**Hand-over after the customer visit: VITA 46 backplane connector module**

The customer builds rugged VPX computers for vehicles and aircraft. They need the fixed, board-side half of the card connector, 8 columns by 9 rows, and 50,000 a year. Cards get pushed in askew in the field, and the customer will not accept a backplane scrapped for one bent contact.

**Given interfaces**
- Backplane: 1.6 mm thick, nothing may show underneath. Plated holes 0.37 ± 0.05 mm on a 1.8 mm grid, first column 0.94 mm from the module's start. Their line presses connectors in cold with a flat tool, at 600 N a module at most. No solder.
- Card plug: eight printed wafers, 0.45 mm thick and 16 mm wide, with nine gold pads each. Pads face their column of holes; the wafer's back floats between 0.85 and 0.9 mm past it. Seated edges end 4.5 to 5.5 mm above the board, and pads start 0.5 mm from the edge. Wafers can arrive 0.3 mm astray across their thickness.
- Modules follow every 14.4 mm. Another part always follows ours; its end face is plain, with one corner set back 0.7 mm over a width of 0.9 mm.
- Card rows stand 20.32 mm apart. Keep 1.5 mm free between them for the repair tool, which pulls a whole module out.
- The plug leaves 11 mm of height above the board.

**Targets**
- 1.5 A on every contact, at most 15 milliohms a path; 50 V working, 500 V test.
- More than one touching point a circuit, because of vibration, and 2 mm of wipe.
- Plugging in: at most 50 N a module. Pulling out: at least 10 N.
- −55 to +105 °C, UL 94 V-0.
- At most 4 g.
- A module turned end for end should be refused.
- Price: about €9 a module.

The designer's answer:

**Eight channels in 14.4 mm**

The card brings thin wafers, so my half has to receive an edge. I first consider pins standing free on the backplane, with sockets in the plug. A 0.4 mm square pin standing 5 mm tall reaches 600 MPa at 600 × (0.4³/6) / 5 = 1.3 N sideways. One crooked card exceeds that, and the given plug has no sockets anyway. The springs must therefore live inside plastic walls, with the wafers sliding between them.

Eight columns at 1.8 mm fill the 14.4 mm module pitch exactly. A box closed at both ends needs nine walls. With walls 1.3 mm thick it is 8 × 1.8 + 1.3 = 15.7 mm long, which does not fit. I use eight walls, 13.9 mm over all, and let the plain face of the following part close the last channel. That leaves 0.5 mm at the channel's floor for a 0.45 mm wafer. The price is that the last column works only with a neighbour in place, which the brief promises.

Each wall is a web with ten ribs on its far side, making nine grooves for contacts. The ribs rise above the web as teeth, bevelled to 0.5 mm at the top, so the entry between two walls is 1.3 mm wide. A wafer can be 0.36 mm astray on its tighter side and still find the bevel. Small round pips stand on every second inner tooth.

I could build the module from eight separately moulded columns. At 0.03 mm of error a joint, seven joints add up to 0.21 mm, and a tail's point finds its hole only within 0.12 mm. One moulding holds all 72 positions. A 0.3 mm steel shell around three sides would stiffen the comb, but it adds 44.6 × 6.05 × 0.3 mm³ × 7.85 mg = 0.64 g and takes the module past 4 g.

**A spring that cannot be stubbed**

Each contact is one strip of phosphor bronze, 0.18 mm thick. Stainless steel is the stronger spring, but has about six times the resistance. In bronze the beams alone, some 4.5 mm long with 0.14 mm² of section, already take about 3.5 milliohms; in steel they would overrun the 15.

Two tapered beams rise from a root 1.08 mm wide. Each crest is coined to two domes, so a circuit has four touching points and two springs. The crests stand at different heights, so a wafer lifts them one after the other. Their tips lean back 0.11 mm behind the ribs' faces, where an edge cannot catch them.

A seated wafer pushes the crests back by 0.35 mm. Taking 0.9 mm as the pair's effective width and 4.5 mm as its length, 3EI/L³ is about 1.5 N/mm, or a little over 0.5 N. The plate gives somewhat in its slot, so I count on 0.47 N a contact. The root then carries 0.47 × 4.5 / (1.08 × 0.18²/6), about 360 MPa.

If a wafer is forced sideways, the ribs stop it 0.13 mm further on, at about 490 MPa. Stress goes roughly with the inverse square of length, so a 3.5 mm beam would see some 810 MPa there, more than spring-temper bronze bears. That length puts the crests about 8.8 mm above the board and the teeth at 10.45 mm.

**Seventy-two press fits at once**

A solid pin that enters the smallest hole, 0.32 mm, rattles in the largest, 0.42 mm. I use an eye of a needle, 0.48 mm across, with legs of 0.13 mm. It closes by 0.16 mm in the smallest hole and still by 0.06 mm in the largest. The tail is 1.3 mm long, so it stays inside the board. Its point is coined to 0.08 mm, hence the 0.12 mm of capture.

I estimate 6 N a tail, so about 430 N a module. The limit of 600 N means 8.3 N a contact, and the plastic has to pass that on. A round peg, half-sheared 0.1 mm out of the plate's back, meets a seat in the cavity, and the plate's shoulders meet a step. Together they bear on 0.13 mm²: 64 MPa at 8.3 N. Barbs alone would only plough on upward.

Two pairs of barbs bite 0.045 mm into the ends of the slot. The slot widens downward by 1.5° a side, so the upper pair hardly touches the plastic that the lower pair bites. I estimate their hold at 6 N against 3 N for the eye, so the tails leave the board with the housing.

An organizer plate goes over the tails. Its slots, 0.60 by 0.20 mm, hold the 0.56 mm stems on the grid, and two barbs on each stem hold the plate. It runs 0.1 mm clear of the board.

**Rails, feet and the row**

A rail along each side carries the feet that set the pressing depth. The width over the rails is 18.6 mm, which leaves 1.72 mm to the next row. Rails 0.2 mm thicker on each side would leave 1.32 mm and block the repair tool. Seven notches in each rail give that tool a grip. One rail is lower and shifted by 0.7 mm, so it overlaps the next module by 0.55 mm and acts as a key.

**Making 50,000 modules and 3.6 million contacts**

€9 spread over 72 contacts is 12.5 cents each with everything else included, so a single stamped contact serves all positions. It comes from a progressive die, which asks for one thickness, a slit wider than the strip is thick (0.20 mm) and bend radii of about four thicknesses (0.75 mm). Plating runs reel to reel: nickel all over, gold only on the beams, tin-lead on the tails.

Housing and organizer are injection moulded in PPS-GF40, which is stiff at 105 °C and available as V-0. Liquid crystal polymer fills thinner webs, but it costs more and is weaker where flow fronts meet, and 72 core pins make many such lines. PPS asks for thicker sections: the comb's webs are 0.75 mm or more below their bevelled tips, and the short feet between notches 0.75 mm. The housing's tool pulls straight and parts at the channel floors, 4.4 mm up. Grooves open upward and cavities downward. The comb and the base's sides have 0.5° of draft; the backs of the contact slots have none.

I buy in no finished parts, only resin, bronze coil and plating metals. For assembly, the housing lies with its underside open to the inserter. Contacts go in beams first, a column of nine at a time, until they seat. The organizer follows. Tail positions and crest heights are then checked, and the modules go into trays, because the eyes below the organizer stay exposed.

**Against the brief**

- Grid, module pitch and wafer position: met; 8 × 9 at 1.8 mm, channels closed at 14.4 mm. The first column lies at 0.85 + 0.09 = 0.94 mm, and the walls stop a wafer's back 1.8 − 0.94 = 0.86 mm past its holes, between 0.85 and 0.9.
- Tail inside the board: met, 1.3 of 1.6 mm.
- Wafer astray by 0.3 mm: met between our own walls, 0.36 mm on the tighter side; in the last channel to be tested, as it depends on the top edge of the part that follows. That edge needs a bevel reaching at least 0.9 + 0.3 − 0.86 = 0.34 mm back, which the customer has yet to confirm.
- Free space between rows: met, 1.72 mm against 1.5. Height: met, 10.45 of 11 mm.
- Touching points: met, four. Wipe: met, 8.8 − 5.5 − 0.5 = 2.8 mm at the shallowest seating, where 2 is asked.
- Press-in force: to be tested; estimate 430 N.
- Plugging and pulling: to be tested. 72 × 0.47 = 34 N presses on the pads; friction of 0.25 on both wafer faces gives 17 N for pulling. I estimate a 30 N peak for plugging.
- 1.5 A and 15 milliohms: to be tested; estimate 8 milliohms, or 0.02 W a contact.
- 500 V: to be tested; neighbouring barbs are 0.3 mm apart.
- Temperature range and V-0: to be tested on moulded parts. The contact force must also be measured after ageing at 105 °C, where bronze slowly relaxes, and the resin grade must be rated V-0 at 0.3 mm, the organizer's rim.
- Whole-module removal: to be tested; it rests on the barbs outholding the eyes.
- Mass: met. About 1.45 cm³ of resin at 1.65 g/cm³ and 1.1 g of contacts make 3.5 g, under the 4 g allowed.
- Turned module refused: missed in part. The key clashes only at a neighbour's open end. Elsewhere the operator must check which side the low rail is on. Before release the housing needs a peg under one rail only, longer than the tails, and the backplane a hole to match, which the customer must first agree to. The model below still has neither this peg nor its hole.
- Price: not costed. The single stamped contact, selective gold and PPS serve it, but tools, plating and assembly must be priced before release.

The tightest points are the crests, which the die must hold to ±0.04 mm, and the contact force: with crests, wafer and wall all at their worst I estimate it falls to 0.34 N when new, and heat will take more. The organizer's slots must hold ±0.02 mm for their barbs to bite.

design.py (build123d, millimetres) builds the pieces and their assembly, and ends with product, the parts list, where each made piece names the folder of its shop programs. Its other words: bodies: what moves as one, the first standing still; joins: how the copies of a body hold; flexible: thin and springy; order: each copy with the way it comes from, and how far; show: about six seconds of the product at work; part_of: the larger machine; limbs: a latch, tab or flap that bends as part of its piece; yearly: how many are made in a year; spec: the ratings, loads, sizes and flows of such a product; tools: tool points with their payload.

FILE: design.py
"""VITA 46 backplane receptacle: 8 columns of 9 press-fit spring contacts in a comb-shaped housing.

In every piece z = 0 is the backplane's face. The housing's closed end lies at y = 0, and the contacts look toward +y.
"""
import math

from build123d import *


# Grid: VITA 46.0 wafer channels above, VITA 46.30 press-fit holes below
PITCH, COLUMNS, ROWS = 1.8, 8, 9
BACK = 0.85  # from a wall's front to the face that its contacts lie on
DRAFT = 0.5

# Housing: comb
HEIGHT, FLOOR = 10.45, 4.4  # tops of the teeth; floors of the channels
COMB_W, WALL = 16.2, 1.3  # at the floor; a channel is 0.5 wide there and 0.6 at its mouth
TOOTH_H, TOOTH_TOP = 0.6, 0.5
END_BEVEL_W, END_BEVEL_H = 0.15, 0.4
PIP_D, PIP_H = 0.35, 0.1  # a round pip on every second tooth, staggered from wall to wall
SLOPE_W, SLOPE_H = 0.3, 0.4  # at the foot of each wall's ends
GROOVE_W, WEB_TIP = 1.23, 0.25  # between the teeth
WEB, WEB_BEVEL = 0.75, 0.52  # thick enough to fill up to a bevel behind its tip

# Housing: base and rails
WIDTH, RAIL_L = 18.6, 14.25  # VITA 46: card slots follow each other at 20.32, modules at 14.4
RAIL_W = 0.8
HIGH_RAIL, STANDOFF = 4.8, 0.4
KEY = 0.7  # the low rail is shifted by this, and overlaps the next module
FIRST_FOOT, FOOT_BEVEL = 0.3, 0.15
NOTCH_H, NOTCH_DEPTH = 1.4, 0.9
NOTCH_W = 1.05
RECESS_W, RECESS_TOP = 1.1, 2.55
RECESS_DEPTH = 0.3
PASSAGE_W = 1.12  # at the floor; lets the beams through
SLOT_W, SLOT_DRAFT = 1.3, 1.5  # at its top, +-0.02; it widens downward, so that each pair of barbs bites fresh plastic
FIT, FLARE, FLARE_H = 0.02, 0.1, 0.3  # a contact's play in its slot and in its guide, and the lead-in of both
BED_TOP, PLAY = 0.9, 0.1  # for the organizer's thick part

# Contact: the tail suits a VITA 46.30 plated hole of 0.37 +-0.05, goes in with about 6 N and holds with about 3.
# Its eye rounds to 0.48 across. The nose and the neck clear the smallest hole, which closes the opening from 0.22 to 0.05
STRIP, BEND_R = 0.18, 0.75
TAIL, EYE_W, EYE_Z, EYE_R = 1.3, 0.64, -0.45, 1.0
NOSE_W, NOSE_Z, NECK_W = 0.18, -1.03, 0.26
POINT_D, POINT_ANGLE, EDGE_R = 0.08, 20, 0.06  # coined; the point finds a hole that lies 0.12 aside
OPENING_W, OPENING_END, OPENING_Z = 0.26, 0.06, -0.97  # leaves legs of 0.13, the slimmest that the die cuts
NECK_R, OPENING_TOP = 0.12, 0.1  # the opening runs on past the rounded neck, so that the legs bend there without cracking
STEM_W, STEM_Z, STEM_BARB_Z = 0.56, 0.2, 0.35  # the barb holds the organizer
PLATE_Z, PLATE_TOP = 0.95, 4.3
BARB_ZS, BARB_RAMP, BITE = (2.3, 3.9), 0.3, 0.045  # the four barbs hold 6 N, enough to draw the tail out of its hole
# A half-sheared peg and the plate's shoulders take the press-in force on 0.13 mm2 that no barb has ploughed: 115 MPa even at 15 N
PEG_D, PEG_H, PEG_Z = 1.0, 0.1, 1.7
# A wafer 0.45 thick pushes the two tapered beams back by 0.35, and they press with 0.47 N together, at 355 MPa. The ribs stop a wafer
# 0.13 further on, at 485 MPa, and the web stops anything else there too. The module mates with 30 N and lets go with 17
ROOT_W, BEAM_W, SLIT_W = 1.08, 0.33, 0.2  # both beams together at their root; one at its crest
BEAM_ROOT, FORK, TAPER_TOP = 4.5, 5.7, 8.4
BEAM_LEAN, CREST_ZS = 9.35, (9.0, 9.15)  # the die must hold the crests to +-0.04
DOME_R, DOME_H = 0.25, 0.02  # two domes on each crest make four contact points, which bear with 700 MPa
TIP_REACH = 0.13  # 0.11 behind the ribs' faces, where no wafer can stub the tips
TIP_Z = 9.85  # clear of the thick web, so that a tip just shows between the teeth
MATED_ANGLE, FULL_ANGLE = 4.55, 6.2  # about the root: with a wafer in, and with it against the ribs

# Organizer
RIM_T = 0.3
SETBACK = 0.1  # keeps the thin rim short enough to fill
GUIDE_W = 0.6  # passes the eye, and must hold +-0.02 for the stem's barb to bite

LENGTH = (COLUMNS - 1) * PITCH + WALL
BASE_W = COMB_W + 2 * SLOPE_W
RIM_Z = STANDOFF - RIM_T
CORNER = STRIP / 2
TIPS_W = 2 * BEAM_W + SLIT_W
BEAMS = dict(zip((-(BEAM_W + SLIT_W) / 2, (BEAM_W + SLIT_W) / 2), CREST_ZS))
ROW_XS = [(row - (ROWS - 1) / 2) * PITCH for row in range(ROWS)]
WALL_YS = [column * PITCH for column in range(COLUMNS)]
TAILS = [(x, y + BACK + STRIP / 2) for y in WALL_YS for x in ROW_XS]
FROM_FRONT = (Align.CENTER, Align.MIN)


def both_sides(half):
    """An outline from its right half."""
    return half + [(-x, *rest) for x, *rest in reversed(half) if x]


def slot_side(z):
    """Half the width of a contact's slot at that height."""
    return SLOT_W / 2 + (PLATE_TOP - z) * math.tan(math.radians(SLOT_DRAFT))


def core_pin(half_front, side):
    """A solid from the right half of its outline in (x, z), and from its outline in (y, z)."""
    with BuildPart() as pin:
        with BuildSketch(Plane.XZ):
            Polygon(*both_sides(half_front), align=None)
        extrude(amount=PITCH, both=True)
        with BuildSketch(Plane.YZ):
            Polygon(*side, align=None)
        extrude(amount=PITCH, both=True, mode=Mode.INTERSECT)
    return pin.part


def cavity():
    """The T-shaped room for one contact, whose back lies on y = 0."""
    lean, lip, far = (FLOOR - BED_TOP) * math.tan(math.radians(DRAFT)), STRIP + FIT, PITCH - BACK
    with BuildPart() as room:
        # Passage for the beams
        add(core_pin([(PASSAGE_W / 2 + lean, BED_TOP), (PASSAGE_W / 2, FLOOR)], [(0, BED_TOP), (far + lean, BED_TOP), (far, FLOOR), (0, FLOOR)]))
        # Slot for the plate, with a flared mouth
        add(core_pin([(slot_side(z), z) for z in (BED_TOP, PLATE_TOP)],
                     [(0, BED_TOP), (lip + FLARE, BED_TOP), (lip, BED_TOP + FLARE_H), (lip, PLATE_TOP), (0, PLATE_TOP)]))
        # Seat for the peg
        with BuildSketch(Plane.XZ):
            SlotCenterPoint((0, BED_TOP), (0, PEG_Z - FIT / 2), PEG_D + FIT)
        extrude(amount=PEG_H + FIT)
        split(bisect_by=Plane.XY.offset(BED_TOP))
    return room.part


def comb_wall(first_pip):
    """One wall of the comb, with nine grooves in its far side and ten teeth that steer a wafer in."""
    web_top = HEIGHT - TOOTH_H
    lean = (web_top - FLOOR) * math.tan(math.radians(DRAFT))
    end, base = COMB_W / 2, BASE_W / 2
    with BuildPart() as groove:  # its back stops the beams if they are overbent
        with BuildSketch(Plane.YZ):
            Polygon((BACK, FLOOR), (WALL, FLOOR), (WALL, HEIGHT), (0, HEIGHT), (0, web_top), (lean + WEB_TIP, web_top),
                    (lean + WEB, web_top - WEB_BEVEL), align=None)
        extrude(amount=GROOVE_W, both=True)
        with BuildSketch(Plane.XZ):
            Polygon(*both_sides([(PASSAGE_W / 2, FLOOR), (GROOVE_W / 2, HEIGHT)]), align=None)
        extrude(amount=-WALL, mode=Mode.INTERSECT)
    with BuildPart() as wall:
        with BuildSketch(Plane.YZ), Locations((WALL / 2, 0)):
            Polygon(*both_sides([(WALL / 2, FLOOR), (WALL / 2 - lean, web_top), (TOOTH_TOP / 2, HEIGHT)]), align=None)
        extrude(amount=base, both=True)
        with BuildSketch(Plane.XZ):
            Polygon((-end, HIGH_RAIL + SLOPE_H), (-base, HIGH_RAIL), (-base, FLOOR), (base, FLOOR), (end, FLOOR + SLOPE_H),
                    *both_sides([(end - lean, HEIGHT - END_BEVEL_H), (end - lean - END_BEVEL_W, HEIGHT)]), align=None)
        extrude(amount=-WALL, mode=Mode.INTERSECT)
        with Locations([(x, 0) for x in ROW_XS]):
            add(groove.part, mode=Mode.SUBTRACT)
        with BuildSketch(Plane.XY.offset(HEIGHT - PIP_H)), Locations([(x + PITCH / 2, WALL / 2) for x in ROW_XS[first_pip:-1:2]]):
            Rectangle(PITCH, WALL)
            Circle(PIP_D / 2, mode=Mode.SUBTRACT)
        extrude(amount=PIP_H, mode=Mode.SUBTRACT)
    return wall.part


def make_housing():
    side, inner, base = WIDTH / 2, WIDTH / 2 - RAIL_W, BASE_W / 2
    floor, underside = Plane.XY.offset(FLOOR), Plane.XY.offset(STANDOFF)
    high_rail = [(-inner, LENGTH), (-inner, RAIL_L), (-side, RAIL_L), (-side, 0)]
    low_rail = [(base, KEY), (side, KEY), (side, KEY + RAIL_L), (inner, KEY + RAIL_L), (inner, LENGTH)]
    with BuildPart() as housing:
        # Base between two rails, which stand on the backplane
        with BuildSketch(floor):
            Polygon(*high_rail, (base, 0), *low_rail, align=None)
        extrude(amount=-FLOOR, taper=DRAFT)
        chamfer(housing.edges().group_by(Axis.Z)[0].filter_by(Axis.Y).sort_by(SortBy.LENGTH)[-2:], FOOT_BEVEL)
        with BuildSketch(), Locations((-inner, 0)):
            Rectangle(inner + base, LENGTH, align=Align.MIN)
        extrude(amount=STANDOFF, mode=Mode.SUBTRACT)
        with BuildSketch(floor):
            Polygon(*high_rail, (-base, 0), (-base, LENGTH), align=None)
        extrude(amount=HIGH_RAIL - FLOOR)

        # Comb
        for first_wall, first_pip in ((0, 1), (1, 0)):
            with Locations([(0, y) for y in WALL_YS[first_wall::2]]):
                add(comb_wall(first_pip))

        # Notches between the feet
        with BuildSketch():
            with Locations([(x, start + FIRST_FOOT + y) for x, start in ((-side, 0), (side, KEY)) for y in WALL_YS[:-1]]):
                Rectangle(2 * NOTCH_DEPTH, NOTCH_W, align=FROM_FRONT)
        extrude(amount=NOTCH_H, taper=DRAFT, mode=Mode.SUBTRACT)

        # Recesses in the closed end
        with BuildSketch(underside), Locations([(x, 0) for x in ROW_XS]):
            Rectangle(RECESS_W, RECESS_DEPTH, align=FROM_FRONT)
        extrude(amount=RECESS_TOP - STANDOFF, mode=Mode.SUBTRACT)

        # Bed for the organizer
        with BuildSketch(underside), Locations((0, BACK - PEG_H - FIT)):
            Rectangle(COMB_W, LENGTH, align=FROM_FRONT)
        extrude(amount=BED_TOP - STANDOFF, mode=Mode.SUBTRACT)

        # Cavities for the contacts
        with Locations([(x, y + BACK) for y in WALL_YS for x in ROW_XS]):
            add(cavity(), mode=Mode.SUBTRACT)
    return housing.part


def plate_corner(z, proud=-FIT / 2):
    """A point of the plate's edge, which runs beside the end of its slot."""
    return slot_side(z) + proud, z, 0


# The right half of the contact as (x, z, radius), from the tail's point up to the beams
TAIL_SIDE = [(NOSE_W / 2, NOSE_Z, EYE_R / 4), (EYE_W / 2, EYE_Z, EYE_R), (NECK_W / 2, 0, NECK_R), (STEM_W / 2, STEM_Z, 0)]
STEM_SIDE = [(GUIDE_W / 2 + BITE, STEM_BARB_Z, 0), (STEM_W / 2, STEM_BARB_Z, 0), (STEM_W / 2, PLATE_Z, CORNER), plate_corner(PLATE_Z)]
PLATE_SIDE = [*[corner for z in BARB_ZS for corner in (plate_corner(z), plate_corner(z, BITE), plate_corner(z + BARB_RAMP))],
              plate_corner(PLATE_TOP), (ROOT_W / 2, PLATE_TOP, 0)]
OPENING = both_sides([(OPENING_END / 2, OPENING_Z, OPENING_END / 2), (OPENING_W / 2, EYE_Z, EYE_R), (OPENING_END / 2, OPENING_TOP, OPENING_END / 2)])


def rounded(corners):
    """A face from (x, y, radius) corners."""
    with BuildSketch() as outline:
        with BuildLine():
            FilletPolyline([c[:2] for c in corners], radius=[c[2] for c in corners], close=True)
        make_face()
    return outline.sketch


def beam_line(crest_z):
    """A beam's centre line in (y, z), from the plate to its tip."""
    reach = (crest_z - BEAM_ROOT) * math.tan(math.radians(BEAM_LEAN))
    with BuildLine() as path:
        FilletPolyline((0, PLATE_TOP), (0, BEAM_ROOT), (reach, crest_z), (TIP_REACH, TIP_Z), radius=BEND_R + STRIP / 2)
    return path.line


def beams():
    """Two beams on one root, whose crests meet the wafer one after the other."""
    with BuildPart() as pair:
        for x, crest_z in BEAMS.items():
            with BuildSketch(Plane.YZ):
                trace(beam_line(crest_z), line_width=STRIP)
            extrude(amount=math.copysign(ROOT_W, x))
        with BuildSketch(Plane.XZ):
            Polygon(*both_sides([(ROOT_W / 2, PLATE_TOP), (ROOT_W / 2, BEAM_ROOT), (TIPS_W / 2, TAPER_TOP), (TIPS_W / 2, HEIGHT)]), align=None)
            SlotCenterPoint((0, HEIGHT), (0, FORK), SLIT_W, mode=Mode.SUBTRACT)
        extrude(amount=PITCH, both=True, mode=Mode.INTERSECT)

        # Each crest is coined to two domes, and its cut edges lie back from the pad
        for x, crest_z in BEAMS.items():
            crest = (Plane.YZ.offset(x) * beam_line(crest_z)).edges().filter_by(GeomType.CIRCLE).sort_by(Axis.Z)[-1]
            with BuildSketch(Plane(crest @ 0, x_dir=(1, 0, 0), z_dir=crest % 0)):
                with Locations((0, STRIP / 2)):
                    Rectangle(BEAM_W + SLIT_W, 2 * DOME_H)
                with Locations([(side * BEAM_W / 4, STRIP / 2 - DOME_R) for side in (-1, 1)]):
                    Circle(DOME_R, mode=Mode.SUBTRACT)
            sweep(path=crest, mode=Mode.SUBTRACT)
    return pair.part


def make_contact():
    with BuildPart() as contact:
        # Eye-of-the-needle tail, with its edges and its point coined round
        with BuildSketch(Plane.XZ):
            add(rounded(both_sides([(NOSE_W / 2, -TAIL, 0), *TAIL_SIDE])))
        extrude(amount=STRIP / 2, both=True)
        fillet(contact.edges().filter_by(Plane.XY, reverse=True), EDGE_R)
        Cone(POINT_D / 2, POINT_D / 2 + 2 * TAIL * math.tan(math.radians(POINT_ANGLE)), 2 * TAIL, mode=Mode.INTERSECT)
        with BuildSketch(Plane.XZ):
            add(rounded(OPENING))
        extrude(amount=STRIP, both=True, mode=Mode.SUBTRACT)

        # Stem and barbed plate
        with BuildSketch(Plane.XZ):
            add(rounded(both_sides(TAIL_SIDE[-1:] + STEM_SIDE + PLATE_SIDE)))
        extrude(amount=STRIP / 2, both=True)

        # Peg on the plate's back, and the pit that it leaves in front
        for face, mode in ((STRIP / 2, Mode.ADD), (-STRIP / 2, Mode.SUBTRACT)):
            with BuildSketch(Plane.XZ.offset(face)), Locations((0, PEG_Z)):
                Circle(PEG_D / 2)
            extrude(amount=PEG_H, mode=mode)
        add(beams())
    return contact.part


def make_organizer():
    """The plate under the housing that keeps the tails on their grid."""
    with BuildPart() as guide:
        for z, flare in ((RIM_Z, 0), (BED_TOP - FLARE_H, 0), (BED_TOP, FLARE)):
            with BuildSketch(Plane.XY.offset(z)):
                Rectangle(GUIDE_W + 2 * flare, STRIP + FIT + 2 * flare)
        loft(ruled=True)
    with BuildPart() as organizer:
        with BuildSketch(Plane.XY.offset(RIM_Z)), Locations((0, SETBACK)):
            Rectangle(COMB_W, RAIL_L - SETBACK, align=FROM_FRONT)
        extrude(amount=RIM_T)

        # Behind its front rim it is thick enough to fill, and reaches to the next module
        with BuildSketch(Plane.XY.offset(STANDOFF)), Locations((0, BACK)):
            Rectangle(COMB_W - 2 * PLAY, RAIL_L - BACK, align=FROM_FRONT)
        extrude(amount=BED_TOP - STANDOFF)
        with Locations(TAILS):
            add(guide.part, mode=Mode.SUBTRACT)
    return organizer.part


if __name__ == "__main__":
    contact = make_contact()
    assembly = Compound(children=[
        Location((0, 0, TAIL)) * make_housing(),  # Housing-1
        *[Location((x, y, TAIL)) * contact for x, y in TAILS],  # Contact
        Location((0, 0, TAIL)) * make_organizer(),  # Organizer-1
    ])

CONTACTS = [f"Contact-{n + 1}" for n in range(len(TAILS))]
SPRINGS = [f"beams {n + 1}" for n in range(len(TAILS))]
RESIN = {"material": "PPS-GF40", "finish": "#38373c plastic"}
product = {
    "name": "VITA 46 backplane receptacle, 8 columns",
    "yearly": 50000,
    "part_of": "VPX backplane",
    "pieces": {
        "Housing": {"folder": "housing", **RESIN},
        # Only the tails are tinned, with tin-lead; the beams are gold over nickel
        "Contact": {"folder": "contact", "material": "phosphor bronze", "finish": "tin", "flexible": True},
        "Organizer": {"folder": "organizer", **RESIN},
    },
    "bodies": {"frame": ["Housing-1"]},
    # A contact's barbs bite into the ends of its slot and of its guide, and are not pressed all round
    "joins": [[name, holder, "press"] for holder in ("Housing-1", "Organizer-1") for name in CONTACTS],
    "limbs": [{"name": name, "of": of, "box": [[-PITCH / 2, -PITCH / 2, BEAM_ROOT], [PITCH / 2, PITCH, HEIGHT]],
               "at": [x, y, TAIL + BEAM_ROOT], "axis": [1, 0, 0], "range": [0, FULL_ANGLE]} for name, of, (x, y) in zip(SPRINGS, CONTACTS, TAILS)],
    "show": [{"move": dict.fromkeys(SPRINGS, angle), "seconds": 1.5} for angle in (MATED_ANGLE, 0) * 2],
    "order": [{"put": ["Housing-1"]},
              *[{"put": CONTACTS[n:n + ROWS], "from": [0, 0, -1], "travel": HEIGHT} for n in range(0, len(CONTACTS), ROWS)],
              {"put": ["Organizer-1"], "from": [0, 0, -1], "travel": 2 * TAIL}],
    # What is said of Contact-1 holds for each contact; the module is swapped only at a bench, unpowered
    "spec": {"size": [WIDTH, KEY + RAIL_L, HEIGHT + TAIL], "grams": 3.5, "volts": 50, "amps": {"Contact-1": 1.5},
             "mates": [["Housing-1", "VITA 46.0 wafer plug"], ["Contact-1", "VITA 46.30 press-fit hole"]],
             "swap": {"pull": [0, 0, 1], "grip": "Housing-1", "tools": True}},
}
